Subject: Self-driving delivery robot for our rental fleet

Hello,

We rent handling equipment to factories. We need a self-driving delivery robot with a flat load deck and a touchscreen, to carry parts between work stations. We would take 500 a year. Hirers load them carelessly, lean on the screen and halt them anywhere.

It must carry 300 kg at 1 m/s, with the load's centre up to 150 mm from the deck's middle. The deck must take a 600 x 400 mm tote and be no higher than 400 mm. Limits are 900 mm long, 650 mm wide and 75 kg empty. It must turn on the spot in a 1.1 m aisle. A shift is 8 hours, with halts at the stations.

Floors are indoor, dry, swept concrete. Slopes reach 2%, and short ones 4%. It crosses joints 15 mm wide and edges 4 mm high on the move.

People use the same aisles. Driving forward, it must detect anything in its way that is over 150 mm tall. It must stop when it touches something behind, and stop within 1 m from full speed, fully loaded, on any of those slopes. The emergency stop may not depend on software.

The screen's centre should be 900 to 1,200 mm up, with room for eight keys 30 mm square. With the robot loaded, the top must take a 200 N pull. If the battery is flat, one person must be able to free the robot without tools and push it, loaded, with under 100 N on the level. A depot should change the battery in 15 minutes without disturbing other wiring.

Our charging stations give 43.2 V and 5 A through two sprung pins, 66 mm above the floor and 76 mm apart, with an infrared beacon midway. Our spare switches and stop buttons fit 22.3 mm holes to IEC 60947-5-1.

Regards,
Fleet engineering

# The design

I plan on 70 kg empty, and keep 5 kg for the changes called for below. So I reckon with the full 75 kg, which makes 375 kg gross, or 3,680 N. I take rolling resistance as 2% of that, 74 N. A 2% slope adds another 74 N, so the motors must hold 148 N all day. Starting on 4% at 0.3 m/s² takes 74 + 147 + 113 = 334 N for a few seconds.

The aisle settles the wheel layout. With the drive wheels near the tail and castors only in front, the nose would sweep a circle of about 1.4 m. I put the drive axle 30 mm behind the body's middle and a castor near each corner. The circle is then about 0.96 m.

**Grip that follows the load**

Six supports on a real floor don't all touch unless something gives. Drive wheels on plain springs would need 334 / 0.7 = 477 N of tyre load for that start, at a friction of 0.7. Empty, that would take 477 of the robot's 687 N and leave the four castors 210 N between them.

So each drive wheel sits at the front of a rocker with a rear castor at its other end. The pivot is 270 mm behind the axle. The castor touches the floor 55 mm behind the pivot when it trails, so the tyre takes 55/325, or 17%, of the payload on that pivot. With 300 kg on the deck's middle a tyre carries about 320 N, against 190 N empty. A spring of 3.2 mm wire, 5 coils and 8 N/mm is squeezed 24 mm to about 190 N. It acts 210 mm ahead of the pivot and keeps the tyres pressed down when the deck is empty. Rubber buffers stop the arm at 3 degrees each way.

A pivot midway between tyre and castor would give the tyres more. But a load set 150 mm back would then lie over the pivots and put nothing on the front castors. At y = 300 (measured rearward from the body's middle) the pivots stay about 100 mm behind that load.

The worst load position puts about 1.6 kN on one pivot. One 25 mm steel shaft through both frame webs takes it: 1,600 N x 56 mm at the web is 90 N m, or 59 MPa, and the step to the 20 mm journal sees 62 MPa, of a 345 MPa yield. Its sharp corner and the weld leave fatigue to be worked out, and the step needs a radius. The arm is 15 mm 6061 plate, laser-cut, with its holes made in one jig. One flat piece serves both sides, turned over.

The drive is a 140 mm hub motor in each wheel: 6.5 N m rated, 12.5 peak, no reducer. Two give 2 x 6.5 / 0.07 = 186 N against the 148 needed, and 357 N at peak against 334. At 1 m/s they turn at 136 rpm. Geared motors would pull harder from rest, but would lie inboard, where the frame's web and the wall behind the battery stand. The weaker start stays open, and I come back to it below.

**Seeing low, and holding a mast over the gap**

A lidar on the mast would look over a 150 mm obstacle. I put it in the nose, looking through a slot from 93 to 130 mm above the floor. It sees 270 degrees; the frame fills the blind quarter behind it. Two depth cameras in the nose look up and outward, and a third under the screen looks down.

The slot limits the castors. With 60 mm wheels they stand 76 mm high under 4 mm bridges, which leaves 10 mm below the slot's floor sheet. A 75 mm wheel, some 15 mm taller, would push the bridge through it. Each castor is rated at 250 kg, about 2,450 N, and sees about 1.7 kN at worst.

Nothing may stand in the slot, so the upper frame reaches over it. Two Z-shaped rails, 94 mm high in 2 mm steel, run 208 mm past their support and carry the mast. A 200 N pull at the stop button, 988 mm up, gives each rail 200 x 0.69 / 2 = 69 N m, about 10 MPa. The mast is a folded 170 x 58 mm channel in 1.5 mm steel, and sees about 24 MPa at its foot.

The frame is laser-cut S235, mostly 2 and 3 mm. Webs and members stand in slots in the base plate by tabs, so the parts locate each other for welding. A 200 mm length of 80 x 40 mm steel bar, 5 kg, is screwed to the base plate just ahead of the pivots, as ballast against tipping. The deck is a 2 mm steel lid on four beams, under a studded 2 mm aluminium tread plate of 516 x 626 mm. Doubling the lid's thickness would add about 5.5 kg, and the beams make that unnecessary: a tote rests on at least two, with 1,472 x 0.3 / 4 = 110 N m in each, or 143 MPa of 235. On one beam 300 kg makes 286 MPa, so narrow or dropped loads need deeper beams.

At 500 a year, injection tools for covers almost 800 mm long make no sense. Skirt and upper shell are vacuum-formed in 3 mm ABS, which asks for draft and generous radii. The small head halves are injection-moulded, because they need bosses and a locating tongue. The display is 7 inch, 154 x 86 mm active: eight keys in two rows get 38 x 43 mm each. A 5 inch screen gives 27 mm in width.

**Power, and taking it away**

I estimate 110 W averaged over a shift, so 880 Wh. The 38.4 V, 25 Ah battery holds 960 Wh. The station's 5 A refills it in five hours plus the taper. Two brass contacts in the tail match the pins, with the beacon's receiver between them.

The stop button has two contacts. One cuts the contactor and the brake current, the other the driver's torque-off input. No firmware lies in either path, and a latch prevents a restart when the button is let out. The spring-applied brakes give 2 x 15 / 0.07 = 429 N. Two knobs in the tail lift them by cable without power. A contact edge round the tail clears the same latch.

Motor leads leave through the hollow axles, with slack for the swing. Mast cables are tied to four bars and unplug below the foot. The lidar and nose camera cables have loops, so their plate drops before it is unplugged.

Assembly starts with the welded lower frame, then castors and bench-built drive modules, the servo driver on its floor hatch, the ballast, and the trays. The upper frame, skirts, nose sensors, shell and tested mast follow. The battery goes in near the end, under the lid. To change it, eight deck screws, the tread plate, the lid, four strap screws and two plugs come away, and it lifts straight out.

**Against the brief**

The model that follows lacks the tail bumper, the safety scanner and the second stop button called for below. They and the leaning test hold up its release.

- Payload: castors met, 1.7 of 2.45 kN; deck beams met under a tote, but missed under narrow loads until they are deeper; arms, webs and welds are to be worked out. Speed: met, 186 N against 148.
- Size: met, 799 x 573 of 900 x 650 mm over the contact edge. Deck: met, 333 of 400 mm over the studs, and the tote fits. Turning: the 0.96 m circle fits the 1.1 m aisle. Turning fully loaded from a straight stop takes an estimated 60 of 84 N m. Just after backing with the load forward, grip gives only 225 x 0.235 = 53 N m, so it must roll forward first. Both are to be tested.
- Mass: about 70 kg with the ballast, to be weighed; whatever the bumper, the scanner and the second stop button add beyond the 5 kg left must come off the ballast.
- Shift: 8 hours with only 9% in hand, to be tested with the ballast and the safety scanner aboard. Ageing cells use that up, so it needs a larger battery or charging in the halts: a question to the buyer.
- Slopes: the motors are strong enough, 357 N against 277; grip is to be tested. Driving forward, the push acts on the floor 106 mm below the pivots and lightens the tyres. With the load 150 mm forward about 290 N of grip is left, and 4% takes 3,680 x 0.06 = 221 N. So the controller holds starts on slopes, which its map marks, to 0.15 m/s²: 221 + 56 = 277 N. Just after backing, with the castors still reversed, the grip is about 225 N, so there the robot can barely start on 4%. Its tyres need more spring load, still to be worked out.
- Joints and edges: to be tested. Lifting the front castors over 4 mm takes at most 10 J; at 0.3 m/s the robot carries 17 J. Missed when backing: at 0.1 m/s it carries only 2 J, so its routes may back only over unbroken floor until the new bumper allows 0.3 m/s.
- Detection: by the slot's height, met on an even floor for anything that stands on it and is over 130 mm tall. At the top of a 4% slope the lidar's plane rises 40 mm above the floor ahead in each metre, so by 1.4 m at the latest it looks over a 150 mm obstacle. The camera under the screen must cover that case: to be tested, as are dark and glass surfaces. Contact behind: missed for anything that doesn't meet the edge, 32 to 48 mm above the floor; the rest is to be tested. Tail and flanks need a soft sensing bumper from near the floor to the deck, outside the lidar's view, that yields further than the robot takes to stop in reverse or in a turn. It costs length, width and turning room, must leave the tail's stop button, knobs, switches and sensors clear, and the charging pins must still reach.
- Stopping: to be tested. With the load 150 mm forward, the tyres' load at rest grips with about 350 N. Down 4% that gives about 0.7 m with the brakes' delay. Backing down 4% at full speed would take over 1 m, because braking then lightens the tyres, so the controller limits reverse to 0.1 m/s.
- Emergency stop without software: met.
- Screen: keys met, 38 x 43 mm against 30. The centre is drawn at 900 mm, the lowest allowed, so the mast must grow by its tolerances. Pull: met by calculation for mast and rails, 24 and 10 MPa of 235, and against tipping with the load 150 mm aside, 2,943 x 0.058 + 687 x 0.208 = 314 N m against 198; the mast's foot, its welds and the plastic head are to be tested.
- Flat battery: the two knobs free the robot without tools, met. Pushing: 74 N by calculation, to be tested. Battery change: only its own plugs are touched; the time is to be tested.
- Charging: height, spacing and receiver match. The contacts lie 7.5 mm inside the contact edge's face, so the pins' reach is to be tested. The 22.3 mm holes: met.

Some weak spots aren't settled. Halted with its front castors in a 15 mm joint, the robot with 300 kg on the deck's middle needs about 410 N plus rolling, more than the motors' 357 N, so it is stuck. With the load 150 mm forward the front castors carry about 850 N more, which raises the 410 N to 630, and the tyres grip with only 290 N. A helper would have to add 410 + 74 - 357 = 127 N, or 630 + 74 - 290 = 414 N with the load forward, and would trip the tail's bumper. So the load must come off first: even at 75 kg, with all its weight on the front castors, the robot then needs only 736 x 220 / 850 + 15 = 205 N, and the tyres, lightened by the push, grip with 2 x 190 x 0.7 / (1 + 0.7 x 106 / 325) = 217 N. Question to the buyer: is unloading acceptable there, as larger castors don't fit under the slot? The contact edge gives only a few millimetres and doesn't cushion, so the robot reverses at a creep of 0.1 m/s. Down 4% it still rolls on about 20 mm, more than the edge gives. Nose and flanks have no bumper, and there is one stop button. A second one must go in the tail, in series with the first. The row of switches and knobs fills the panel there, so its place and its leads are to be worked out together with the bumper. The lidar has no safety-rated stop output, so protection of people ahead relies on software and needs a risk assessment before hire. A safety-rated scanner must replace the lidar and cut both of the stop button's paths without clearing the latch, so that the robot drives on by itself once people have moved away; its fit in the slot and its power are to be worked out. With the screen at 1,077 mm and no ballast, the empty robot would start to tip at a sideways pull of about 638 x 0.208 / 1.165 = 114 N at the button. With the screen at 900 mm and the ballast it takes 687 x 0.208 / 0.988 = 145 N, and at 75 kg it would take 736 x 0.208 / 0.988 = 155 N. The ballast lies toward the tail, because a forward pull tips the robot about as easily. A leaning test must show whether it also needs feet under the flanks, just clear of the floor, as the bumper leaves no width for a wider stance. Apart from their bearings the motors are unsealed, so wet floors are out.

design.py (build123d, millimetres) builds the pieces and their assembly, and ends with product, the parts list, where each made piece names the folder of its shop programs. Its other words: bodies: what moves as one, the first standing still; joins: how the copies of a body hold; joints: a tree, each at 0 in the pose drawn; holds_by: the pair that keeps a setting, or hand, or load; stops: copies that meet at the end of a range; couples: gears, screws, belts and cables; rolls: how it runs on the floor; springs: their two ends; cables: drawn only; order: each copy with the way it comes from, and how far; show: about six seconds of the product at work; along: threaded on before the wire is fixed; carries: the load of its use; yearly: how many are made in a year; spec: the ratings, loads, sizes and flows of such a product; drives: what moves each axis; tools: tool points with their payload; harnesses: wires and cables with their ends, holds and runs, cut to length. Part 1 of 4:

FILE: design.py
"""Factory delivery robot: two sprung hub motors with brakes, four twin castors, a load deck and a mast with a touchscreen.

It drives toward -y, +x is its left side, and the origin lies on the floor under the middle of the body.
"""
from functools import cache
from math import cos, degrees, radians, sin, sqrt, tan

from build123d import *


SIDES, HANDS = (1, -1), ("left", "right")
UP, DOWN, FRONT, BACK, LEFT, RIGHT = (0, 0, 1), (0, 0, -1), (0, -1, 0), (0, 1, 0), (1, 0, 0), (-1, 0, 0)
CLEAR = {3: 3.4, 4: 4.5, 5: 5.5, 6: 6.6, 8: 9}  # clearance holes, ISO 273 medium
CLINCH = {3: (4.2, 6.3, 1.5), 4: (5.4, 7.9, 2), 5: (6.4, 8.7, 2)}  # self-clinching nuts: shank, body, height
LEAD_IN, PILOT, TAPPED, RING_T, SMA = 0.5, 2.1, 8, 1.2, 6.35  # chamfers; core holes for 2.9 screws; blind threads; ring terminals; aerial jacks
WELD_NUT_HOLE = 10.5  # for the collar of a DIN 929 M8 nut
DOWEL_D, DOWEL_L, DOWEL_SEAT, DOWEL_HOLE = 6, 12, 7, 6.1  # ISO 2338 m6, pressed into a reamed hole; the mating piece is drilled


def grid(across, along, x=0, y=0):
    """The corners of a rectangle about (x, y)."""
    return [(x + i * across / 2, y + j * along / 2) for i in SIDES for j in SIDES]


def both(x, *ys):
    """Points on the left side, then their twins on the right."""
    return [(side * x, y) for side in SIDES for y in ys]


def about(centres, pattern):
    """A pattern of points, repeated about each centre."""
    return [(x + u, y + v) for x, y in centres for u, v in pattern]


# Skirt and upper shell
LENGTH, WIDTH, CORNER_R = 792, 560, 58
SHELL_T, SHELL_DRAFT, SHELL_HOLE, LOOSE_HOLE = 3, 1.5, 6.5, 5.5
SKIRT_Z, SLOT_Z, SEAM_Z, SHELL_Z, DECK_Z = 22, 93, 128, 130, 328
NOSE_BOW, NOSE_LEAN, KNEE_Z, KNEE_R, SHOULDER_R = 14, 20, 38, 70, 8
BROW_Y, BROW_BOW = -374, 7
LIP_Z, PROW_Y, PROW_HALF, SCOOP_HALF, SCOOP_LEAN, SCOOP_YAW = 38, -384, 62, 202, 35, 8
PROW_R, CHEEK_R, COVE_R, SCOOP_EDGE_R = 60, 12, 9, 6
WEDGE_HALF, WEDGE_R, WEDGE_EDGE_R, WEDGE_DRAFT = 48, 40, 11, 6
RIM_W, RIM_R, WELL_SLOPE, WELL_EDGE_R, WELL_ROOT_R, LEDGE_Z = 9, 7, 25, 8, 15, 323
OPENING_HALF, OPENING_ENDS, FOOT_GAP = 234, (-346, 360), 2
WHEEL_BAY, FRAME_BAY, WEDGE_LEDGE = (265, 120), (166, 383), 21  # the opening in the skirt's top
SPLIT_Y, SPLIT_GAP, LAP_STRIP, LAP_Z = 88, 1, (40, 84, 3), 72  # where the skirt's halves meet
SEAM_STRIP, SEAM_STRIPS = (13, 200, 6), both(265.5, 230)
LIDAR_OPENING = (76, 66, 6)
NOSE_WINDOW, NOSE_WINDOW_X, NOSE_WINDOW_Z, PANE_T = (104, 21), 141, 58, 1.5
LENSES, LENS_HOLE = [(x, 0) for x in (-30, -10, 10, 30)], 15
LIGHT_L, LIGHT_H, LIGHT_Y, LIGHT_Z, LIGHT_DEPTH, LIGHT_WALL = 376, 13, 138, 146, 9, 1.5
LIGHT_SLOT, LIGHT_FLANGE = (LIGHT_L + 3, LIGHT_H + 0.6, 2), 20
FINGER_HOLE, SWITCH_Z, SWITCH_PITCH, PANEL_HOLE = 36, 164, 48, 22.3  # IEC 60947-5-1 holes
SWITCHES = [(k * SWITCH_PITCH, SWITCH_Z) for k in (-1, 0, 1)]
RELEASES, KNOB_HOLE = both(104, SWITCH_Z), 50  # a pull knob for each brake, with room for fingertips round it
DOCK_HOLE, DOCK_Z, DOCK_PITCH = 31, 66, 38
EDGE_T, EDGE_H, EDGE_R, EDGE_FRONT, EDGE_Z = 7, 16, 5, 230, 40  # the contact edge round the tail
EDGE_SOCKET, EDGE_STUB, EDGE_HOLE, EDGE_WAY = (-86, EDGE_Z), (12, 10), 13, (22, 44, 8)

# Lower frame
SHEET_T, PLATE_T, HEAVY_T = 2, 3, 4
BASE_Z, BASE_HALF, BASE_FRONT, BASE_REAR = 27, 258, -321, 392  # its rear edge backs the skirt under the contact edge
LIDAR_NOTCH, SENSOR_FRONT, SENSOR_PLATE_SCREWS = (70, -258), -376, both(125, -311) + both(60, -248)
FLOOR_Z = BASE_Z + PLATE_T
WEB_X, WEB_TOP, WEB_FLANGE, WEB_FRONT, WEB_REAR = 149, 204, 45, -150, 381
FRONT_MEMBER_Y, REAR_MEMBER_Y = -146, 378
WEB_OUT = WEB_X + PLATE_T
TAB_L, TAB_H, TAB_PLAY = 16, 2.5, 0.2  # tabs set webs, members, bridges and gussets in slots of the base plate for welding
WEB_TABS, MEMBER_TAB_X, BRIDGE_TAB_X = (-302, 150), 110, 168
WEB_WINDOW_Z, CABLE_WINDOW_Y = 150, 170
MEMBER_TOP, MEMBER_FLANGE = 192, 26
BALLAST, BALLAST_Y, BALLAST_HOLES = (200, 80, 40), 240, both(80, 0)  # it passes between the webs' flanges
# The battery stands ahead of the axle, where its weight holds the nose down, and lifts straight out once the lid is off.
BATTERY, BATTERY_PLAY, BAY_PLAY, PAD_T = (200, 150, 230), 3, 6, 3
BAY_HALF = BATTERY[1] / 2 + BAY_PLAY
BATTERY_Y, BATTERY_Z, BATTERY_MEMBER_Y = FRONT_MEMBER_Y + BAY_HALF, FLOOR_Z + SHEET_T + PAD_T, FRONT_MEMBER_Y + 2 * BAY_HALF
STRAP_W, STRAP_PAD_T, STRAP_SQUEEZE, PAD_L, SIDE_PAD = 50, 8, 2.5, 130, (48, 20, 4)  # the foam pads are drawn unsqueezed
STRAP_FOOT, STRAP_HOLES = 21, both(14, 11)
STRAP_SCREWS = [(x, side * (BAY_HALF + y)) for side in SIDES[::-1] for x, y in STRAP_HOLES]
BATTERY_GRIPS, BATTERY_GRIP, GRIP_DEPTH, GRIP_BAR = both(62, -10), (56, 100, 8), 28, (14, 6)

# Castors
CASTOR_X, CASTOR_ROWS = 208, (-244, 330)
CASTOR_D, CASTOR_W, CASTOR_H, CASTOR_TRAIL, CASTOR_PLATE = 60, 18, 76, 25, (84, 70, 4)
TWIN_PITCH, TWIN_SPACER, TREAD_CROWN = 20, 1.4, 1.6  # two hard, crowned wheels roll round each other when the castor swivels
CASTOR_HOLES = grid(64, 50)
CASTORS, FRONT_CASTORS = both(CASTOR_X, *CASTOR_ROWS), both(CASTOR_X, CASTOR_ROWS[0])
CASTOR_WHEELS = about(CASTORS, both(TWIN_PITCH / 2, CASTOR_TRAIL))
SWEEP_R, SWEEP_NOTCH = 67, (78, 62, 12)  # room for the swivelling wheels
BRIDGE_HALF, BRIDGE_END, BRIDGE_TOP = SWEEP_R + HEAVY_T, 254, CASTOR_H + HEAVY_T
CASTOR_MEMBER_Y = CASTOR_ROWS[0] + BRIDGE_HALF - PLATE_T
POST_X, POST_Y, POST_ACCESS, NOSE_POST_L = 218, 52, 13, SLOT_Z - SHELL_T - BRIDGE_TOP
SKIRT_BRACKET, BRACKET_SCREW_X, BRACKET_ROWS = (55, 28, 22), 195, (180, 364)

# Drive and suspension
# Each swing arm has a drive wheel ahead of its pivot and a rear castor behind it, so the tyres' grip rises with the load. Its spring adds 150 N at the tyre.
# The pivots lie near the tail: the front castors stay down with 300 kg centred anywhere on the studs, or 130 kg on the deck's rear edge.
# A drive wheel carries 190 N empty; with 300 kg on the deck's middle, 320 N going forward and 200 backing. The motors push with 185 N, and 355 N at their peak.
# Floors, fully loaded: slopes to 2%, short ones to 4%; edges to 5 and gaps to 20, taken at 0.3 m/s or more (from rest, 0.5 and 10). Empty: ramps to 5 degrees.
TRACK, TYRE_D, TYRE_W = 470, 140, 48
AXLE_Y, AXLE_Z, AXLE_D, AXLE_BORE, AXLE_L = 30, TYRE_D / 2, 17, 8, 78
STATOR_R, STATOR_W, TEETH, AIR_GAP, MAGNETS, MAGNET_T, HUB_R, COVER_SCREW_R = 49, 24, 24, 0.5, 20, 3, 59, 55.5
STATOR_Z, YOKE_R, TOOTH_W, COIL_HEAD, COIL_GAP, HUB_FLOOR = -10, 30, 6, 3.5, 0.8, 20
HUB_BORE_R, BACK_IRON_T = STATOR_R + AIR_GAP + MAGNET_T, 4.5
BRAKE_R, BRAKE_ENDS, BRAKE_GAP, BRAKE_DISC, BRAKE_ARMATURE, BRAKE_COIL = 55, (-40, -21), 0.1, (102, 20, 2.4), (104, 48, 3), (94, 62, 7.5)
LEVER_R, LEVER_Z, LEVER_T, LEVER_W, LUG_Y, LUG = 80, -33, 4, 12, 45, (12, 6, 12)  # the brake's hand release, and the lugs for its cable's sheath
RELEASE_STROKE, RELEASE_L, RELEASE_ROD, RELEASE_COLLAR, KNOB = 16, 54, (6, -36, 10), (10, 4), (26, 15)  # 35 N at the knob, which stays within the skirt's outline
KNOB_THREAD = 7  # the knob tightens on the rod's end
LEVER_SWING = degrees(RELEASE_STROKE / LEVER_R)
BRAKE_DISC_Z = -24 - BRAKE_DISC[2]
BRAKE_POLE_Z = BRAKE_DISC_Z - BRAKE_GAP - BRAKE_ARMATURE[2]
ARM_X, ARM_W, ARM_T, ARM_Z, ARM_WAIST = 174, 36, 15, CASTOR_H, 64
ARM_TOP, AXLE_FLAT = ARM_Z + ARM_T, ARM_Z - AXLE_Z
GROOVE_W, CLAMP_GAP = AXLE_D + 0.1, 0.5  # the clamp draws the axle's flat against the arm; its screws take 9 N m
CLAMP, CLAMP_HOLES, CLAMP_DOWELS = (ARM_W, 60, 31.5), grid(22, 30), [(0, -24), (0, 24)]
PIVOT_BLOCK, BLOCK_HOLES, BLOCK_DOWELS = (56, 76, 14), grid(36, 62), [(0, -31), (0, 31)]
BLOCK_EYE, BLOCK_BLEND = 16, 12
BLOCK_CHAMFER, BLOCK_TAP, BLOCK_DRILL, DOWEL_DRILL = 12, 17, 21, 11
PIVOT_Y, PIVOT_Z = 300, 106
BUSH_D, BUSH_L, BUSH_FLANGE = 24, 14, (28, 2)
SHAFT_D, SHAFT_HOLE, JOURNAL_D, JOURNAL_PLAY, END_PLAY, SHAFT_THREAD, SHAFT_RELIEF = 25, 25.2, 20, 0.04, 0.4, (12, 20), (9.4, 3)
JOURNAL_L = PIVOT_BLOCK[0] + 2 * BUSH_FLANGE[1] + END_PLAY
SWING = 3  # degrees each way: the drive wheel follows a hollow or a hump of 16 between the castors
SPRING_Y, SPRING_D, SPRING_WIRE, SPRING_COILS, SPRING_FITTED, SPRING_FREE = AXLE_Y + 60, 33, 3.2, 5, 50, 74
CAP_D, CAP_T, SPIGOT_D, SPIGOT_H = 34, 3, 26, 2.5
SEAT_HOLE, SEAT_GRIP, SEAT_SHANK, SEAT_T, ROD_HOLE = 19, 0.1, 10, 2, 15
SPRING_Z = ARM_TOP + SEAT_T
CAP_Z = SPRING_Z + SPRING_FITTED
DROOP_BUFFER, BUMP_BUFFER = (28, 17, 35), (22, 9, 34)
ANCHOR_GUSSET, ANCHOR_TAB_X, ANCHOR_ROWS = (35, 28, 12), 170, [SPRING_Y + side * 18.5 for side in SIDES]

# Upper frame and deck
PANEL_Z, PANEL_INSET = DECK_Z - SHEET_T, 14
RAIL_TOP, RAIL_FLANGE, RAIL_ENDS = 298, 28, (-358, 356)
RAIL_BOLT_X, RAIL_BOLT_ROWS, RAIL_HOLE, HANGER_Y = 134, (-104, 70, 285), 9.6, -350
BEAM_W, BEAM_HALF, EDGE_RAIL_W = 40, 231, 22
MAST_BEAM, MAST_BEAM_Y = (360, 74), -306
TREAD_W, TREAD_FRONT, TREAD_REAR, TREAD_R = 516, -252, 374, CORNER_R - PANEL_INSET
TREAD_FRONT_R, DECK_HOLE = 5, 6.5
STUD_D, STUD_H, STUD_PITCH, STUD_COUNT, STUD_Y = 9, 3, (37, 31), (13, 19), -228
BEAM_ROWS = [STUD_Y + 6 * k * STUD_PITCH[1] for k in range(4)]
LID_ROW = BEAM_ROWS[1]
FRAME_ROWS = [y for y in BEAM_ROWS if y != LID_ROW]
GUSSET = (60, 88, 6)  # under each deck beam and both legs of the mast beam
GUSSET_ROWS = [y + (BEAM_W - SHEET_T) / 2 for y in FRAME_ROWS] + [MAST_BEAM_Y + side * (MAST_BEAM[1] - HEAVY_T) / 2 for side in SIDES]
HAND_SLOT, HAND_SLOTS = (32, 110, 15), both(200, 40)  # under the tread plate
DECK_SCREWS = both(6 * STUD_PITCH[0], *BEAM_ROWS)
STUDS = [p for j in range(STUD_COUNT[1]) for i in range(STUD_COUNT[0])
         if (p := ((i - STUD_COUNT[0] // 2) * STUD_PITCH[0], STUD_Y + j * STUD_PITCH[1])) not in DECK_SCREWS]
EDGE_RAIL_Y, EDGE_RAIL_L = (BEAM_ROWS[0] + BEAM_ROWS[-1]) / 2, BEAM_ROWS[-1] - BEAM_ROWS[0] + BEAM_W
SHELL_SCREW_X, SHELL_SCREW_ROWS = 244, (-240, 0, 240)
SHELL_SCREWS = both(SHELL_SCREW_X, *(EDGE_RAIL_Y + y for y in SHELL_SCREW_ROWS))
LEDGE_PAD, LEDGE_PADS = (14, 220), both(OPENING_HALF + 8, *(EDGE_RAIL_Y + y / 2 for y in SHELL_SCREW_ROWS[::2]))
CARTON, CARTON_AT, CARTON_SKEW = (630, 545, 370), (35, 180, DECK_Z + SHEET_T + STUD_H), -2.5

# Mast and head
MAST_W, MAST_D, MAST_T, MAST_R, MAST_RETURN, MAST_FRONT = 170, 58, 1.5, 3, 20, -350
MAST_REAR = MAST_FRONT + MAST_D
FOOT, FOOT_Y = (240, 74, 6), -314
MAST_Z = PANEL_Z + FOOT[2]
FOOT_BOLTS = grid(206, 32, y=MAST_BEAM_Y)
CABLE_WAY, CABLE_WAY_Y = (130, 28, 10), -310
CABLE_BARS, CABLE_BAR_H, CABLE_BAR_Y = (450, 541, 632, 723), 18, -316
COVER_W, COVER_T, COVER_HOLE, ACCESS_HOLE, COVER_SCREWS = 160, 1.5, 3.8, 7, both(72, 360, 531, 702, 873)
HOOD_W, HOOD_Z, HOOD_D, HOOD_LEAN, HOOD_T, HOOD_WINDOW = 162, 770, 22, 35, 2, (152, 22, 4)
HOOD_SCREWS, HOOD_OPENING, MAST_BROW, MAST_NOTCH, MAST_CAMERA_X = both(71, 790), (118, 12, 3), 799, (126, 52, 4), -13
HEAD_W, HEAD_H, HEAD_R, HEAD_LEAN, HEAD_T, HEAD_DRAFT = 240, 176, 18, 30, 2.5, 1.5
BACK_D, BACK_T, BACK_EDGE_R, BEZEL_D, BEZEL_EDGE_R = 35, 4, 5, 11, 8
HEAD_D = BACK_D + BEZEL_D
GLASS, GLASS_T, GLASS_AT, DISPLAY = (206, 116, 4), 1, (0, -347, 900), (165, 100, 5)
GLASS_SEAT, TAPE_T, ROOT_R = (GLASS[0] + 1, GLASS[1] + 1, GLASS[2] + 0.5), 0.5, 0.8
STOP_X, STOP_DEPTH, STOP_D, STOP_H = -54, 19, 30, 24
BEZEL_SCREWS, WELL_H, TONGUE_H, HEAD_HOLE = grid(196, 144), 30, 2, 5.8
HEAD_SCREWS, HEAD_WAY, HEAD_WAY_AT = grid(136, 64, y=-28), (64, 56, 10), (-24, -30)
HEAD_PLATE_ENDS, CAMERA_BAR, SPEAKER_D = (-86, 25), (106, 18), 28
SCREEN_BOARD, SCREEN_BOARD_AT, SPEAKER_AT = (88, 76, 1.6), (56, 10, 11), (-18, 56)
SCREEN_BOARD_HOLES = grid(80, 68)

# Electrics
LIDAR, LIDAR_BODY_H, LIDAR_Y, LIDAR_Z = (60, 60, 80), 42, -326, 46
LIDAR_HOLES, LIDAR_FOOT_HOLES = grid(44, 44), both(18, 52)
CAMERA, CAMERA_HOLES, HOOD_GAP, NOSE_GAP = (90, 20, 20), both(22, 0), 2, 2.5
CAMERA_FOOT_HOLES = both(24, 0)
DRIVER, DRIVER_Y = (150, 97, 32), 133
DRIVER_HOLES = grid(164, 52)
HATCH, HATCH_Y, DRIVER_PLATE = (186, 136, 6), 118, (222, 152)
HATCH_SCREWS = grid(206, 120, y=HATCH_Y)
FRONT_TRAY_Z, FRONT_TRAY_FLANGE, FRONT_TRAY_SCREWS = 132, 28, both(60, 150)
HANGER_L = WEB_TOP - FRONT_TRAY_Z - SHEET_T
FRONT_TRAY_WAY, FRONT_TRAY_WAY_Y = (96, 84, 12), -220
COMPUTER, COMPUTER_AT = (110, 130, 45), (-145, -265)
COMPUTER_HOLES, AERIALS, AERIAL_Z = grid(80, 146), (-54, 34), 22
TRAY, TRAY_Y, TRAY_SCREWS = (240, 264), 168, both(112, 48, 288)
TRAY_NOTCH, TRAY_NOTCHES = (44, 64, 4), both(55, TRAY_Y - TRAY[1] / 2)  # cables go down through them
TRAY_TOP, STANDOFF_H, BOARD_T = WEB_TOP + SHEET_T, 10, 1.6
BOARD_Z, BOARD_R, STANDOFF_D = WEB_TOP + STANDOFF_H, 3, 4.2
POWER_BOARD, POWER_BOARD_AT = (110, 130), (-50, 200)
INTERFACE_BOARD, INTERFACE_BOARD_AT = (90, 130), (61, 200)
FUSE_AT, FUSE_HOLES, FUSE_H, FUSE_STUD_Y = (-92, 76), [(0, -33), (0, 33)], 14, 15
CONTACTOR_AT, CONTACTOR_HOLES, CONTACTOR, CONTACTOR_STUD_Y = (-10, 72), [(0, -29), (0, 29)], (40, 44, 42), 12
SPADE = (8, 6.3, 0.8)  # DIN 46244, on the contactor's load terminal
SPADE_TIP = (CONTACTOR[0] / 2 + SPADE[0], -CONTACTOR_STUD_Y, CONTACTOR[2] - 3)
BARREL_L = 30  # of a 22 mm switch, behind its panel
DOCK_BLOCK, DOCK_SCREWS, DOCK_CONTACTS = (140, 36, 10), both(61, 0), both(DOCK_PITCH, 0)
DOCK_HOLES = [(k * DOCK_PITCH, DOCK_Z) for k in (-1, 0, 1)]
CONTACT_D, CONTACT_T, CONTACT_L, RECEIVER_D, RECEIVER_HOLE, RECEIVER_L, DOCK_R = 26, 7, 23, 10, 10.3, 18, 5
CONTACT_HEXAGON = (27, 3)
SONARS, SONAR_D, SONAR_H, SONAR_L = both(118, 92), 26, 16, 14

# Tie bridges: two slots in the sheet, one on each side of the cable
TIE_SLOT, TIE_SPAN = (3, 7), 8
TRAY_TIES = {"front": (28, 112), "can": (56, 112), "brakes": (76, 112), "mast": (96, 112), "trunk": (96, 56),
             "battery return": (-66, 86), "drive return": (-44, 86), "dock": (-84, 288), "charge": (-50, 288), "interlock": (20, 288), "rear": (61, 288)}
WEB_TIES, MEMBER_TIE = [(113, -10), (113, -130)], (66, 16)
BAR_TIES = {"network": -40, "mast": 0, "camera": 45}
MOTOR_TIE_X, LIGHT_TIE_X, INTERLOCK_TIE_X, BRAKE_TIES = 72, 110, 50, both(40, 112)
TRAY_EDGING_L, NOTCH_EDGING_L, WAY_EDGING_L = 200, 36, 56
SENSOR_TIES, RECEIVER_TIE = both(50, -296), (70, 118)

# Sockets of bought units, in their own coordinates: plug, mouth, way out, pin row
PORTS = {
    "Battery": {"main": ("XT60", (-66, 58, BATTERY[2]), UP, LEFT), "can": ("JST XH 3", (80, 58, BATTERY[2]), UP, LEFT)},
    "Lidar": {"supply": ("JST XH 2", (12, LIDAR[1] / 2, 18), BACK, LEFT), "network": ("RJ45", (-10, LIDAR[1] / 2, 18), BACK, LEFT)},
    "Servo driver": {"supply": ("XT60", (-42, -10, DRIVER[2]), UP, LEFT), "can": ("JST XH 3", (56, -10, DRIVER[2]), UP, LEFT),
                     "torque off": ("JST XH 2", (56, 14, DRIVER[2]), UP, LEFT),
                     "left phases": ("MR30", (52, -DRIVER[1] / 2, 18), FRONT, LEFT), "left encoder": ("JST PH 9", (22, -DRIVER[1] / 2, 18), FRONT, LEFT),
                     "right phases": ("MR30", (-52, -DRIVER[1] / 2, 18), FRONT, LEFT), "right encoder": ("JST PH 9", (-22, -DRIVER[1] / 2, 18), FRONT, LEFT)},
    "Computer": {name: (plug, (COMPUTER[0] / 2, y, z), LEFT, BACK) for name, plug, y, z in (
        ("screen", "RJ45", -50, 33), ("mast camera", "USB-A", -28, 14), ("supply", "JST VH 2", 28, 35), ("serial", "JST XH 3", 52, 35),
        ("lidar", "RJ45", 10, 16), ("right camera", "USB-A", 32, 14), ("left camera", "USB-A", 54, 14))},
    "Depth camera": {"usb": ("USB-C", (CAMERA[0] / 2, 0, CAMERA[2] / 2), LEFT, UP)},
    "Screen board": {"network": ("RJ45", (-SCREEN_BOARD[0] / 2, 16, 9), RIGHT, BACK), "supply": ("JST XH 2", (-SCREEN_BOARD[0] / 2, -4, 6), RIGHT, BACK),
                     "speaker": ("JST PH 2", (-24, SCREEN_BOARD[1] / 2, 5), BACK, LEFT), "display": ("FFC 30", (0, -SCREEN_BOARD[1] / 2, 3.5), FRONT, LEFT)},
    "Touchscreen": {"display": ("FFC 30", (SCREEN_BOARD_AT[0], -24, -GLASS_T - DISPLAY[2] - 2), FRONT, LEFT)},
    "Contactor": {"coil": ("JST XH 2", (8, CONTACTOR[1] / 2, 26), BACK, LEFT)},
    "Contact edge": {"contact": ("JST XH 2", (EDGE_SOCKET[0], LENGTH / 2 - EDGE_STUB[1], EDGE_Z), FRONT, LEFT)},
}
SOCKETS = {"XT60": (16, 8.6, 8), "MR30": (12, 6, 6), "JST XH 2": (7.6, 6, 5), "JST XH 3": (10, 6, 5), "JST PH 2": (6, 4.8, 4.5), "JST PH 9": (20, 4.8, 4.5),
           "JST VH 2": (8.2, 8.8, 7), "RJ45": (12, 11, 13), "USB-A": (12.5, 5, 12), "USB-C": (8.6, 2.8, 6.5), "FFC 30": (16, 1, 3)}

# Planes that pieces stand on
HEAD = Plane(GLASS_AT, LEFT, (0, -cos(radians(HEAD_LEAN)), sin(radians(HEAD_LEAN)))).offset(-HEAD_D)
HOOD_FACET = Plane((0, MAST_FRONT - HOOD_D / 2, HOOD_Z + HOOD_D / 2 / tan(radians(HOOD_LEAN))), LEFT, (0, -cos(radians(HOOD_LEAN)), -sin(radians(HOOD_LEAN))))
HOOD_TOP = Plane(HEAD.from_local_coords((0, -HEAD_H / 2)), LEFT, HEAD.y_dir)
MAST_CAMERA = Plane(HOOD_FACET.location * Pos(MAST_CAMERA_X, -2.5, -HOOD_T - HOOD_GAP - CAMERA[2]))
STOP_SEAT = Plane((STOP_X, HEAD_H / 2 - (BACK_D - STOP_DEPTH) * tan(radians(HEAD_DRAFT)), STOP_DEPTH), LEFT, (0, cos(radians(HEAD_DRAFT)), -sin(radians(HEAD_DRAFT))))
TAIL = Plane((0, LENGTH / 2, 0), RIGHT, BACK)
EDGE_SEAT = Plane((EDGE_SOCKET[0], LENGTH / 2, EDGE_Z), RIGHT, BACK)
DOCK = Plane((0, REAR_MEMBER_Y, DOCK_Z), LEFT, BACK)
SWITCH_PANEL = Plane((0, REAR_MEMBER_Y, SWITCH_Z), LEFT, BACK)
NOSE_WINDOW_Y = PROW_Y + (NOSE_WINDOW_X - PROW_HALF) * tan(radians(SCOOP_YAW)) + (NOSE_WINDOW_Z - LIP_Z) * tan(radians(SCOOP_LEAN)) / cos(radians(SCOOP_YAW))
NOSE_STANDS = [Location((side * NOSE_WINDOW_X, NOSE_WINDOW_Y, 0), (0, 0, side * SCOOP_YAW)) for side in SIDES]
NOSE_FACET = Plane((0, 0, NOSE_WINDOW_Z), LEFT, (0, -cos(radians(SCOOP_LEAN)), sin(radians(SCOOP_LEAN))))
NOSE_FACETS = [Plane(stand * NOSE_FACET.location) for stand in NOSE_STANDS]
NOSE_CAMERA = NOSE_FACET.offset(-SHELL_T - NOSE_GAP - CAMERA[2])
NOSE_CAMERAS = [stand * NOSE_CAMERA.location * Rot(0, 0, turn) for stand, turn in zip(NOSE_STANDS, (180, 0))]  # sockets inward
LIGHTS, LAPS = ([Plane((side * (WIDTH / 2 - SHELL_T - (z - SKIRT_Z) * tan(radians(SHELL_DRAFT))), y, z), BACK, (side * cos(radians(SHELL_DRAFT)), 0, sin(radians(SHELL_DRAFT)))).location
                 for side in SIDES] for y, z in ((LIGHT_Y, LIGHT_Z), (SPLIT_Y, LAP_Z)))
MOTORS = [Plane((side * TRACK / 2, AXLE_Y, AXLE_Z), UP, (side, 0, 0)).location for side in SIDES]
PIVOTS = [Plane((side * CASTOR_X, PIVOT_Y, PIVOT_Z), BACK, (side, 0, 0)).location for side in SIDES]

# Screws: standard, size, length
SCREWS = {
    "Castor screw": ("ISO4762", 8, 16), "Clamp screw": ("ISO4762", 6, 30), "Block screw": ("ISO4762", 6, 25), "Rail screw": ("ISO7380", 8, 16), "Mast screw": ("ISO7380", 8, 16),
    "Ballast screw": ("ISO7380", 8, 16),
    "Spring bolt": ("ISO4017", 8, 150), "Deck screw": ("ISO7380", 5, 10), "Head screw": ("FLANGED", 5, 10),
    "Dock screw": ("ISO7380", 4, 16), "Skirt screw": ("FLANGED", 4, 8), "Shell screw": ("FLANGED", 4, 8),
    **dict.fromkeys(("Hatch screw", "Strap screw", "Tray screw", "Switchgear screw", "Computer screw", "Hanger screw", "Sensor screw", "Sensor plate screw"), ("ISO7380", 4, 8)),
    **dict.fromkeys(("Driver screw", "Front tray screw"), ("ISO7380", 4, 6)),
    **dict.fromkeys(("Lidar screw", "Camera screw", "Board screw", "Cover screw"), ("ISO7380", 3, 8)),
    **dict.fromkeys(("Hood screw", "Bezel screw", "Screen board screw"), ("TAPPING", 2.9, 9.5)),
}

# Fastenings, seen from above
CASTOR_SCREWS = about(CASTORS, CASTOR_HOLES)
AXLES, BLOCKS = both(ARM_X, AXLE_Y), both(CASTOR_X, PIVOT_Y)
NOSE_SCREWS, TAIL_SCREWS = both(POST_X, CASTOR_ROWS[0] - POST_Y, CASTOR_ROWS[0] + POST_Y), both(BRACKET_SCREW_X, *BRACKET_ROWS)
SPRINGS = both(ARM_X, SPRING_Y)
RAIL_BOLTS, HANGERS = both(RAIL_BOLT_X, *RAIL_BOLT_ROWS), both(RAIL_BOLT_X, HANGER_Y)
SENSOR_SCREWS = about([(0, LIDAR_Y)], LIDAR_FOOT_HOLES) + [tuple((stand * Pos(*hole)).position)[:2] for stand in NOSE_STANDS for hole in CAMERA_FOOT_HOLES]
DRIVER_SCREWS, COMPUTER_SCREWS = about([(0, DRIVER_Y)], DRIVER_HOLES), about([COMPUTER_AT], COMPUTER_HOLES)
SWITCHGEAR_SCREWS = about([FUSE_AT], FUSE_HOLES) + about([CONTACTOR_AT], CONTACTOR_HOLES)
POWER_BOARD_HOLES, INTERFACE_BOARD_HOLES = (grid(width - 10, length - 10) for width, length in (POWER_BOARD, INTERFACE_BOARD))
BOARD_SCREWS = about([POWER_BOARD_AT], POWER_BOARD_HOLES) + about([INTERFACE_BOARD_AT], INTERFACE_BOARD_HOLES)


# ---------------------------------------------------------------- Features

def level(z):
    return Plane.XY.offset(z)


def across(y):
    """The upright plane at y; its coordinates are x and z."""
    return Plane.XZ.offset(-y)


def outline(points, radius=0):
    """A closed polygon, its corners rounded."""
    with BuildSketch() as sketch:
        turn = sum(a[0] * b[1] - b[0] * a[1] for a, b in zip(points, [*points[1:], points[0]]))
        Polygon(*(points if turn > 0 else points[::-1]), align=None)
        if radius:
            fillet(sketch.vertices(), radius)
    return sketch.sketch


def symmetric(points):
    """Points on the left side, continued by their mirror images."""
    return [*points, *((-x, y) for x, y in points[::-1])]


def bent_section(points, thickness, radius=None):
    """The section of a folded sheet. The points follow one face; the metal lies to their left."""
    radius = radius or thickness
    path = [Vector(p) for p in points]
    ways = [(b - a).normalized() for a, b in zip(path, path[1:])]
    normals = [Vector(-way.Y, way.X) for way in ways]
    mitres = [normals[0], *((a + b) / (1 + a.dot(b)) for a, b in zip(normals, normals[1:])), normals[-1]]
    other = [p + m * thickness for p, m in zip(path, mitres)]
    with BuildSketch() as section:
        Polygon(*path, *other[::-1], align=None)
        for k in range(1, len(path) - 1):
            outer, inner = (path[k], other[k]) if ways[k - 1].cross(ways[k]).Z > 0 else (other[k], path[k])
            fillet(section.vertices().sort_by_distance(inner)[0], radius)
            fillet(section.vertices().sort_by_distance(outer)[0], radius + thickness)
    return section.sketch


def holes(plane, points, diameter, reach=5):
    """Round holes that reach to both sides of a plane."""
    with Locations(plane), Locations(*points):
        Cylinder(diameter / 2, 2 * reach, mode=Mode.SUBTRACT)


def windows(plane, points, size, reach=5):
    """Openings of (width, height, corner radius) that reach to both sides of a plane."""
    with BuildSketch(plane) as sketch, Locations(*points):
        RectangleRounded(*size)
    extrude(sketch.sketch, reach, both=True, mode=Mode.SUBTRACT)


def tie_bridges(plane, points, along_x=False):
    """A pair of slots for a cable tie at each point."""
    step = Vector(0, TIE_SPAN / 2) if along_x else Vector(TIE_SPAN / 2, 0)
    windows(plane, [Vector(p) + step * side for p in points for side in SIDES], (*(TIE_SLOT[::-1] if along_x else TIE_SLOT), 1), reach=PLATE_T)


def tabs(points, size):
    """Tabs under a piece that stands on the base plate."""
    with Locations(level(FLOOR_Z - TAB_H / 2)), Locations(*points):
        Box(*size, TAB_H)


def tab_slots(points, size):
    with Locations(level(FLOOR_Z)), Locations(*points):
        Box(*(side + 2 * TAB_PLAY for side in size), 4 * PLATE_T, mode=Mode.SUBTRACT)


def slab(width, length, z0, z1, radius, at=(0, 0)):
    """A block with rounded upright corners."""
    with BuildSketch(level(z0)) as sketch, Locations(at):
        RectangleRounded(width, length, radius)
    extrude(sketch.sketch, z1 - z0)


def disc(diameter, z0, z1, points=((0, 0),), mode=Mode.ADD):
    with Locations(*[(x, y, (z0 + z1) / 2) for x, y in points]):
        Cylinder(diameter / 2, abs(z1 - z0), mode=mode)


def boss(diameter, tip, root, points, mode=Mode.ADD):
    """Moulded pins, or the holes that core pins leave: the diameter at the tip, with draft toward the root."""
    radii = [diameter / 2, diameter / 2 + abs(root - tip) * tan(radians(0.75))]
    with Locations(*[(x, y, (tip + root) / 2) for x, y in points]):
        Cone(*(radii if tip < root else radii[::-1]), abs(root - tip), mode=mode)


def boss_roots(builder, z):
    """The edges where bosses stand on the floor at height z."""
    floor = min(builder.faces().filter_by(Axis.Z), key=lambda face: abs(face.center().Z - z))
    return [edge for wire in floor.inner_wires() for edge in wire.edges()]


def hexagon(flats, z0, z1, mode=Mode.ADD, at=(0, 0)):
    with BuildSketch(level(z0)) as sketch, Locations(at):
        RegularPolygon(flats / 2, 6, major_radius=False)
    extrude(sketch.sketch, z1 - z0, mode=mode)


def turned(profile, mode=Mode.ADD):
    """Revolves (radius, z) points about z."""
    revolve(Plane.XZ * outline(profile), Axis.Z, mode=mode)


def upright_faces(builder):
    return [face for face in builder.faces() if abs(face.normal_at().Z) < 0.01]


def creases(solid, above):
    """The sharp edges of a solid that lie over a height."""
    sides = {}
    for face in solid.faces():
        for edge in face.edges():
            sides.setdefault(edge, []).append(face)
    return [edge for edge, faces in sides.items() if len(faces) == 2 and (edge @ 0.5).Z > above + 1
            and faces[0].normal_at(edge @ 0.5).get_angle(faces[1].normal_at(edge @ 0.5)) > 3]


def sockets(unit, shrouded=False):
    """The socket mouths of a bought unit; on an open board each has its own shroud."""
    for plug, mouth, out, row in PORTS[unit].values():
        width, height, depth = SOCKETS[plug]
        with Locations(Plane(mouth, row, out)):
            if shrouded:
                Box(width + 3, height + 4, depth + 3, align=(Align.CENTER, Align.CENTER, Align.MAX))
            Box(width, height, 2 * depth, mode=Mode.SUBTRACT)
            with Locations((0, 0, -1)):  # the row of contacts
                Box(0.6 * width, 0.2 * height, depth, align=(Align.CENTER, Align.CENTER, Align.MAX))


# ---------------------------------------------------------------- Skin

def plan(front, bow, z, inset=0):
    """The body's outline at height z, drawn flat."""
    half, rear = WIDTH / 2, LENGTH / 2
    with BuildSketch() as sketch:
        with BuildLine():
            Polyline((half, front + bow), (half, rear), (-half, rear), (-half, front + bow))
            ThreePointArc((-half, front + bow), (0, front), (half, front + bow))
        make_face()
        fillet(sketch.vertices(), CORNER_R)
        if shrink := inset + (z - SKIRT_Z) * tan(radians(SHELL_DRAFT)):
            offset(amount=-shrink)
    return sketch.sketch


def scoop_body(inset):
    """The recess in the nose: a prow, two camera facets and two splayed cheeks."""
    back = inset / cos(radians(SCOOP_LEAN)) - inset * tan(radians(SCOOP_LEAN))
    corner = (SCOOP_HALF, PROW_Y + (SCOOP_HALF - PROW_HALF) * tan(radians(SCOOP_YAW)))
    with BuildPart() as scoop:
        with BuildSketch(level(LIP_Z - inset)):
            add(outline(symmetric([(corner[0] + 50, corner[1] - 50), corner, (PROW_HALF, PROW_Y)])))
            if inset:
                offset(amount=back, kind=Kind.INTERSECTION)
        extrude(amount=SEAM_Z - LIP_Z)
        draft(upright_faces(scoop), level(LIP_Z - inset), -SCOOP_LEAN)
        for convex in (True, False):
            rising = [e for e in scoop.edges() if e.bounding_box().size.Z > 50 and e.center().Y > PROW_Y]
            fillet([e for e in rising if (abs(e.center().X) < NOSE_WINDOW_X) == convex], PROW_R - inset if convex else CHEEK_R + inset)
        fillet([e for e in scoop.edges().group_by(Axis.Z, tol_digits=2)[0] if e.center().Y > corner[1] - 45], COVE_R + inset)
    return scoop.part


def step_body(inset):
    """The skirt's two levels: the floor of the lidar slot, and the wedge that fills the lidar's blind quarter."""
    shift = inset * (1 - sin(radians(WEDGE_DRAFT))) / cos(radians(WEDGE_DRAFT))
    apex = LIDAR_Y + shift * sqrt(2)
    flat = LIDAR_Y + WEDGE_HALF + shift - apex
    with BuildPart() as step:
        with BuildSketch(level(SLOT_Z - inset)) as wedge:
            add(outline(symmetric([(flat, apex + flat), (LENGTH, apex + LENGTH)])))
            fillet(wedge.vertices().group_by(Axis.Y)[0], WEDGE_R - shift)
        extrude(amount=SEAM_Z - SLOT_Z)
        draft(upright_faces(step), level(SLOT_Z - inset), WEDGE_DRAFT)
        Box(LENGTH, 2 * LENGTH, SLOT_Z - inset, align=(Align.CENTER, Align.CENTER, Align.MIN))
        Box(WIDTH + 60, LENGTH + 60, 4 * SEAM_Z, mode=Mode.INTERSECT)
        for z, radius in ((SLOT_Z, WEDGE_EDGE_R + inset), (SEAM_Z, WEDGE_EDGE_R - inset)):
            fillet([e for e in step.edges() if abs(e.center().Z - z + inset) < 0.01 and abs(e.center().X) < BASE_HALF and LIDAR_Y < e.center().Y < 0], radius)
    return step.part


@cache
def skirt_body(inset, trim=0):
    """The skirt's outside, or with an inset the room within it."""
    low = SKIRT_Z - inset - trim
    knee = KNEE_Z - inset * tan(radians(NOSE_LEAN + SHELL_DRAFT) / 2)
    bow_axis = Axis((0, (WIDTH ** 2 / 4 + NOSE_BOW ** 2) / (2 * NOSE_BOW) - LENGTH / 2, 0), UP)
    high = SEAM_Z + 20

    def inward(z):
        return inset + (z - SKIRT_Z) * tan(radians(SHELL_DRAFT))

    with BuildPart() as body:
        extrude(Plane.XZ * outline(symmetric([(WIDTH / 2 - inward(z), z) for z in (low, high)])), LENGTH, both=True)
        extrude(Plane.YZ * outline([(LENGTH / 2 - inward(0), 0), (LENGTH / 2 - inward(DECK_Z), DECK_Z), (2 * LENGTH, DECK_Z), (2 * LENGTH, 0)]), WIDTH, both=True, mode=Mode.SUBTRACT)
        with BuildSketch(Plane.YZ, mode=Mode.PRIVATE) as nose:
            knee_y = inward(knee) - LENGTH / 2
            Polygon((inward(0) - LENGTH / 2, 0), (LENGTH, 0), (LENGTH, DECK_Z), (knee_y + (DECK_Z - knee) * tan(radians(NOSE_LEAN)), DECK_Z), (knee_y, knee), align=None)
            fillet(nose.vertices().sort_by(Axis.X)[1], KNEE_R - inset)
        revolve(nose.sketch.rotate(bow_axis, -10), bow_axis, 20, mode=Mode.INTERSECT)
        fillet([e for e in body.edges() if e.bounding_box().size.Z > 1], CORNER_R - inset)
        add(step_body(inset), mode=Mode.INTERSECT)
        fillet(creases(body.part, low), SHOULDER_R - inset)
        add(scoop_body(inset), mode=Mode.SUBTRACT)
        fillet(creases(body.part, low), SCOOP_EDGE_R - inset)
    return body.part


def skirt_opening():
    """The frame and the wheels stand through it."""
    apex = LIDAR_Y + WEDGE_LEDGE
    return outline(symmetric([(WEDGE_HALF - 4, apex + WEDGE_HALF - 4), (WHEEL_BAY[0], apex + WHEEL_BAY[0]), WHEEL_BAY, (FRAME_BAY[0], WHEEL_BAY[1]), FRAME_BAY]), 8)


def skirt_half(way):
    """The skirt is formed in one and parted; each half slides off its own end of the robot."""
    add(skirt_body(0))
    add(skirt_body(SHELL_T), mode=Mode.SUBTRACT)
    extrude(level(SEAM_Z) * skirt_opening(), 5, both=True, mode=Mode.SUBTRACT)
    split(bisect_by=Plane((0, SPLIT_Y, 0), z_dir=way).offset(SPLIT_GAP / 2))


def make_front_skirt():
    with BuildPart() as part:
        skirt_half(FRONT)
        windows(level(SLOT_Z), [(0, LIDAR_Y)], LIDAR_OPENING, reach=30)
        holes(level(SLOT_Z), NOSE_SCREWS, SHELL_HOLE)
        for facet in NOSE_FACETS:
            holes(facet, LENSES, LENS_HOLE)
    return part.part


def make_rear_skirt():
    with BuildPart() as part:
        skirt_half(BACK)
        holes(level(SEAM_Z), TAIL_SCREWS, SHELL_HOLE)
        holes(TAIL, DOCK_HOLES + SONARS, DOCK_HOLE, reach=8)
        holes(EDGE_SEAT, [(0, 0)], EDGE_HOLE)
    return part.part


def make_lap_strip():
    """Bonded inside the rear skirt; the front skirt's ends lie on it."""
    with BuildPart() as part:
        slab(*LAP_STRIP[:2], 0, LAP_STRIP[2], 3)
    return part.part


@cache
def shell_body(inset, trim=0):
    """The upper shell, with a well inside its rim for the top panel."""
    low = SHELL_Z - inset - trim
    with BuildPart() as body:
        extrude(level(low) * plan(BROW_Y, BROW_BOW, low, inset), DECK_Z - inset - low)
        draft(upright_faces(body), level(low), SHELL_DRAFT)
        fillet(body.edges().group_by(Axis.Z)[-1], RIM_R - inset)
        with BuildPart(mode=Mode.SUBTRACT) as well:
            extrude(level(LEDGE_Z - inset) * plan(BROW_Y, BROW_BOW, DECK_Z, RIM_W - inset / sin(radians(WELL_SLOPE))), DECK_Z - LEDGE_Z + 1)
            draft(upright_faces(well), level(DECK_Z), WELL_SLOPE - 90)
            fillet(well.edges().group_by(Axis.Z)[0], WELL_ROOT_R + inset)
        fillet(creases(body.part, low), WELL_EDGE_R - inset)
    return body.part


def deck_opening():
    """It clears the upper frame and the mast's foot, so the shell lifts off over the head."""
    notch, (front, rear) = FOOT[0] / 2 + FOOT_GAP, OPENING_ENDS
    with BuildSketch() as opening:
        add(outline(symmetric([(notch, FOOT_Y - FOOT[1] / 2 - FOOT_GAP), (notch, front), (OPENING_HALF, front), (OPENING_HALF, rear)])))
        fillet([v for v in opening.vertices() if abs(v.X) < notch + 1], 3.2)
        fillet([v for v in opening.vertices() if abs(v.X) > OPENING_HALF - 1], 16)
    return opening.sketch


def make_upper_shell():
    with BuildPart() as part:
        add(shell_body(0))
        add(shell_body(SHELL_T), mode=Mode.SUBTRACT)
        extrude(level(LEDGE_Z) * deck_opening(), 6, both=True, mode=Mode.SUBTRACT)
        holes(level(LEDGE_Z), SHELL_SCREWS, SHELL_HOLE)
        windows(Plane.YZ, [(LIGHT_Y, LIGHT_Z)], LIGHT_SLOT, reach=WIDTH)
        holes(TAIL, SWITCHES, FINGER_HOLE, reach=10)
        holes(TAIL, RELEASES, KNOB_HOLE, reach=10)
    return part.part


def make_seam_strip():
    """Stands on the skirt, behind the upper shell's free edge."""
    with BuildPart() as part:
        slab(*SEAM_STRIP[:2], 0, SEAM_STRIP[2], 3)
    return part.part


def make_nose_window():
    with BuildPart() as part:
        with BuildSketch():
            SlotOverall(*NOSE_WINDOW)
        extrude(amount=PANE_T)
    return part.part


def make_hood_window():
    with BuildPart() as part:
        slab(*HOOD_WINDOW[:2], 0, PANE_T, HOOD_WINDOW[2])
    return part.part


def diffuser_section():
    """Outline and hollow of the light's profile; its flanges lie against the inside of the shell."""
    face, half = SHELL_T + 1, LIGHT_H / 2
    back = face - LIGHT_DEPTH
    return (symmetric([(half, back), (half, -LIGHT_WALL), (LIGHT_FLANGE / 2, -LIGHT_WALL), (LIGHT_FLANGE / 2, 0), (half, 0), (half, face)]),
            symmetric([(half - LIGHT_WALL, back + LIGHT_WALL), (half - LIGHT_WALL, face - LIGHT_WALL)]))


def make_light_diffuser():
    outside, hollow = diffuser_section()
    with BuildPart() as part:
        with BuildSketch(Plane.YZ):
            add(outline(outside))
            add(outline(hollow), mode=Mode.SUBTRACT)
        extrude(amount=LIGHT_L / 2, both=True)
    return part.part


# ---------------------------------------------------------------- Lower frame

def make_base_plate():
    waist, shelf = WEB_OUT + 3, ARM_X + DROOP_BUFFER[0] / 2 + 2
    bridge_wing = [(BASE_HALF, BASE_FRONT), (BASE_HALF, CASTOR_ROWS[0] + BRIDGE_HALF + 8), (waist, FRONT_MEMBER_Y + 12)]
    arm_wing = [(waist, min(ANCHOR_ROWS) - 6), (shelf, min(ANCHOR_ROWS) - 6), (shelf, max(ANCHOR_ROWS) + 6), (waist, max(ANCHOR_ROWS) + 6)]
    with BuildPart() as part:
        with BuildSketch(level(BASE_Z)):
            add(outline(symmetric([LIDAR_NOTCH, (LIDAR_NOTCH[0], BASE_FRONT), *bridge_wing, *arm_wing, (waist, BASE_REAR)]), 4))
            with Locations(*both(BASE_HALF, *CASTOR_ROWS)):
                SlotCenterToCenter(2 * (BASE_HALF - CASTOR_X), 2 * SWEEP_R, mode=Mode.SUBTRACT)
            with Locations((0, BATTERY_Y)):  # the battery tray closes it
                RectangleRounded(BATTERY[0] - 20, PAD_L - 24, 20, mode=Mode.SUBTRACT)
        extrude(amount=PLATE_T)
        floor = level(FLOOR_Z)
        windows(floor, [(0, HATCH_Y)], HATCH)
        holes(floor, SPRINGS, WELD_NUT_HOLE)
        holes(floor, about([(0, BALLAST_Y)], BALLAST_HOLES), CLEAR[8])
        holes(floor, HATCH_SCREWS + SENSOR_PLATE_SCREWS, CLINCH[4][0])
        members = (CASTOR_MEMBER_Y, FRONT_MEMBER_Y - SHEET_T, BATTERY_MEMBER_Y, REAR_MEMBER_Y - SHEET_T)
        tab_slots(both(MEMBER_TAB_X, *(y + SHEET_T / 2 for y in members)), (TAB_L, SHEET_T))
        tab_slots(both(WEB_X + PLATE_T / 2, *WEB_TABS), (PLATE_T, TAB_L))
        tab_slots(both(BRIDGE_TAB_X, *(CASTOR_ROWS[0] + side * (BRIDGE_HALF - HEAVY_T / 2) for side in SIDES)), (TAB_L, HEAVY_T))
        tab_slots(both(ANCHOR_TAB_X, *ANCHOR_ROWS), (TAB_L, PLATE_T))
    return part.part


def make_sensor_plate():
    """Drops out of the floor with the lidar and both nose cameras."""
    lap = BASE_FRONT + 20
    with BuildPart() as part:
        edge = [(110, SENSOR_FRONT), (215, SENSOR_FRONT + 14), (235, BASE_FRONT + 4), (WEB_X, lap), (LIDAR_NOTCH[0] + 6, LIDAR_NOTCH[1] + 20)]
        extrude(level(BASE_Z - SHEET_T) * outline(symmetric(edge), 8), SHEET_T)
        holes(level(BASE_Z), SENSOR_SCREWS + SENSOR_PLATE_SCREWS, CLEAR[4])
        tie_bridges(level(BASE_Z), SENSOR_TIES)
    return part.part


def make_driver_plate():
    """Drops out of the floor with the servo driver, and takes its heat."""
    with BuildPart() as part:
        slab(*DRIVER_PLATE, BASE_Z - SHEET_T, BASE_Z, 8, at=(0, HATCH_Y))
        holes(level(BASE_Z), HATCH_SCREWS, LOOSE_HOLE)
        holes(level(BASE_Z), DRIVER_SCREWS, CLINCH[4][0])
    return part.part


@cache
def make_left_web():
    """Low ahead of the wheels, so that the lidar looks over it."""
    nose, step = CASTOR_ROWS[0] - BRIDGE_HALF - 5, BRIDGE_TOP + 6
    side, top = Plane.YZ.offset(WEB_X), level(WEB_TOP)
    with BuildPart() as part:
        extrude(across(WEB_REAR) * bent_section([(WEB_OUT, FLOOR_Z), (WEB_OUT, WEB_TOP), (WEB_X - WEB_FLANGE, WEB_TOP)], PLATE_T), WEB_REAR - nose, dir=FRONT)
        windows(side, [(WEB_FRONT - 150, step + 100)], (300, 200, 20), reach=2 * WEB_FLANGE)
        windows(side, [(AXLE_Y + 10, AXLE_Z)], (38, 52, 8))  # motor leads
        windows(side, [(-56, WEB_WINDOW_Z), (CABLE_WINDOW_Y, WEB_WINDOW_Z)], (126, 56, 12))
        windows(side, [(-84, 76)], (84, 56, 12))
        windows(side, [(340, WEB_WINDOW_Z)], (48, 48, 12))  # light leads
        windows(side, [(y, FLOOR_Z) for y in CASTOR_ROWS], SWEEP_NOTCH)
        holes(side, [(PIVOT_Y, PIVOT_Z)], SHAFT_HOLE)
        tie_bridges(top, WEB_TIES)
        tabs([(WEB_X + PLATE_T / 2, y) for y in WEB_TABS], (PLATE_T, TAB_L))
        holes(top, [p for p in RAIL_BOLTS if p[0] > 0], WELD_NUT_HOLE)
        holes(top, [p for p in TRAY_SCREWS if p[0] > 0], CLINCH[4][0])
    return part.part


def mirrored(piece):
    with BuildPart() as part:
        mirror(piece, Plane.YZ)
    return part.part


def make_right_web():
    return mirrored(make_left_web())

def member(top):
    """A plate between the webs; its flange points to +y."""
    extrude(Plane.YZ * bent_section([(MEMBER_FLANGE, top), (0, top), (0, FLOOR_Z)], SHEET_T), WEB_X, both=True)
    tabs(both(MEMBER_TAB_X, SHEET_T / 2), (TAB_L, SHEET_T))


def make_front_member():
    """Like the battery member, it turns its flange away from the battery."""
    with BuildPart() as part:
        member(MEMBER_TOP)
        windows(Plane.XZ, [*both(68, 85), (0, 152)], (100, 56, 12))
        holes(Plane.XZ, FRONT_TRAY_SCREWS, CLINCH[4][0])
        holes(level(MEMBER_TOP), STRAP_HOLES, CLINCH[4][0])
        tie_bridges(level(MEMBER_TOP), [(-MEMBER_TIE[0], MEMBER_TIE[1])], along_x=True)
    return part.part


def make_battery_member():
    with BuildPart() as part:
        member(MEMBER_TOP)
        holes(level(MEMBER_TOP), STRAP_HOLES, CLINCH[4][0])
        windows(Plane.XZ, [(0, AXLE_Z), *both(76, WEB_WINDOW_Z)], (100, 48, 12))
        tie_bridges(Plane.XZ, both(MOTOR_TIE_X, AXLE_Z) + BRAKE_TIES, along_x=True)
    return part.part


def make_castor_member():
    """Ties the front castor bridges to each other."""
    with BuildPart() as part:
        member(BRIDGE_TOP)
    return part.part


def make_anchor_gusset():
    """One on each side of the spring bolt leads the buffers' loads from the base plate into the web."""
    reach, height, tip = ANCHOR_GUSSET
    with BuildPart() as part:
        extrude(Plane.XZ * Pos(WEB_OUT, FLOOR_Z) * outline([(0, 0), (reach, 0), (reach, tip), (0, height)]), PLATE_T / 2, both=True)
        tabs([(ANCHOR_TAB_X, 0)], (TAB_L, PLATE_T))
    return part.part


def make_skirt_bracket():
    reach, width, leg = SKIRT_BRACKET
    with BuildPart() as part:
        extrude(Plane.XZ * bent_section([(reach, 0), (0, 0), (0, -leg)], SHEET_T), width / 2, both=True)
        holes(Plane.XY, [(BRACKET_SCREW_X - WEB_OUT, 0)], CLINCH[4][0])
    return part.part


def make_rear_member():
    with BuildPart() as part:
        member(MEMBER_TOP)
        holes(Plane.XZ, SWITCHES + RELEASES + SONARS, PANEL_HOLE)
        windows(Plane.XZ, [(0, DOCK_Z)], (102, 24, 8))
        windows(Plane.XZ, [(-EDGE_SOCKET[0], FLOOR_Z)], EDGE_WAY)
        holes(Plane.XZ, about([(0, DOCK_Z)], DOCK_SCREWS), CLINCH[4][0])
        tie_bridges(Plane.XZ, [(-RECEIVER_TIE[0], RECEIVER_TIE[1])])
    return part.part


def channel(half, bottom, top, thickness):
    """The section of a channel that is open downward."""
    return Plane.YZ * bent_section([(half, bottom), (half, top), (-half, top), (-half, bottom)], thickness)


def make_castor_bridge():
    with BuildPart() as part:
        extrude(Pos(WEB_OUT - CASTOR_X) * channel(BRIDGE_HALF, FLOOR_Z, BRIDGE_TOP, HEAVY_T), BRIDGE_END - WEB_OUT, dir=LEFT)
        tabs([(BRIDGE_TAB_X - CASTOR_X, side * (BRIDGE_HALF - HEAVY_T / 2)) for side in SIDES], (TAB_L, HEAVY_T))
        holes(level(BRIDGE_TOP), CASTOR_HOLES, WELD_NUT_HOLE)
        holes(level(BRIDGE_TOP), [(POST_X - CASTOR_X, side * POST_Y) for side in SIDES], 4)
    return part.part


def make_ballast_block():
    """Sawn from flat bar and screwed down from under the floor; it makes the empty robot harder to tip."""
    with BuildPart() as part:
        Box(*BALLAST, align=(Align.CENTER, Align.CENTER, Align.MIN))
        holes(Plane.XY, BALLAST_HOLES, 8, reach=16)
        holes(Plane.XY, BALLAST_HOLES, 6.8, reach=20)
    return part.part


def make_battery_tray():
    half = BATTERY[0] / 2 + BATTERY_PLAY + SHEET_T
    with BuildPart() as part:
        extrude(Plane.XZ * bent_section([(-half, 28), (-half, 0), (half, 0), (half, 28)], SHEET_T), PAD_L / 2, both=True)
    return part.part


def make_battery_pad():
    with BuildPart() as part:
        slab(BATTERY[0] - 10, PAD_L, 0, PAD_T, 5)
    return part.part


def make_strap_pad():
    with BuildPart() as part:
        slab(STRAP_W, PAD_L, 0, STRAP_PAD_T, 5)
    return part.part


def make_side_pad():
    with BuildPart() as part:
        slab(*SIDE_PAD[:2], 0, SIDE_PAD[2], 3)
    return part.part


def make_battery_strap():
    leg, top = BATTERY[1] / 2 + BATTERY_PLAY, BATTERY_Z + BATTERY[2] + STRAP_PAD_T - STRAP_SQUEEZE
    with BuildPart() as part:
        extrude(Plane.YZ * bent_section(symmetric([(-leg - STRAP_FOOT, MEMBER_TOP), (-leg, MEMBER_TOP), (-leg, top)]), SHEET_T), STRAP_W / 2, both=True)
        holes(level(MEMBER_TOP), STRAP_SCREWS, LOOSE_HOLE)
    return part.part


# ---------------------------------------------------------------- Suspension

def make_swing_arm():
    """One flat plate for both sides: the right one is the left one turned over."""
    plate_x, plate_y = (size / 2 for size in CASTOR_PLATE[:2])
    rows = [(ARM_X, ARM_W / 2, AXLE_Y - CLAMP[1] / 2 - 3), (ARM_X, ARM_W / 2, SPRING_Y + CAP_D / 2), (CASTOR_X, ARM_WAIST / 2, PIVOT_Y - PIVOT_BLOCK[1] / 2),
            (CASTOR_X, plate_x, CASTOR_ROWS[1] - plate_y), (CASTOR_X, plate_x, CASTOR_ROWS[1] + plate_y)]
    with BuildPart() as part:
        extrude(outline([(x + side * half, y) for side in SIDES for x, half, y in rows[::side]], 6), ARM_T / 2, both=True)
        for points, diameter in ((about(AXLES[:1], CLAMP_HOLES), CLEAR[6]), (about(BLOCKS[:1], BLOCK_HOLES), 6),
                                 (about(AXLES[:1], CLAMP_DOWELS) + about(BLOCKS[:1], BLOCK_DOWELS), DOWEL_HOLE),
                                 (about([(CASTOR_X, CASTOR_ROWS[1])], CASTOR_HOLES), 8), (SPRINGS[:1], SEAT_HOLE)):
            holes(Plane.XY, points, diameter, reach=ARM_T)
    return part.part


def clamp_profile():
    """Seen from the side; the face toward the swing arm lies at z = 0."""
    with BuildSketch(Plane.YZ) as profile:
        Rectangle(*CLAMP[1:], align=(Align.CENTER, Align.MAX))
        chamfer(profile.vertices().group_by(Axis.Y)[0], BLOCK_CHAMFER)
        SlotCenterToCenter(2 * (AXLE_FLAT - CLAMP_GAP), GROOVE_W, rotation=90, mode=Mode.SUBTRACT)
    return profile.sketch
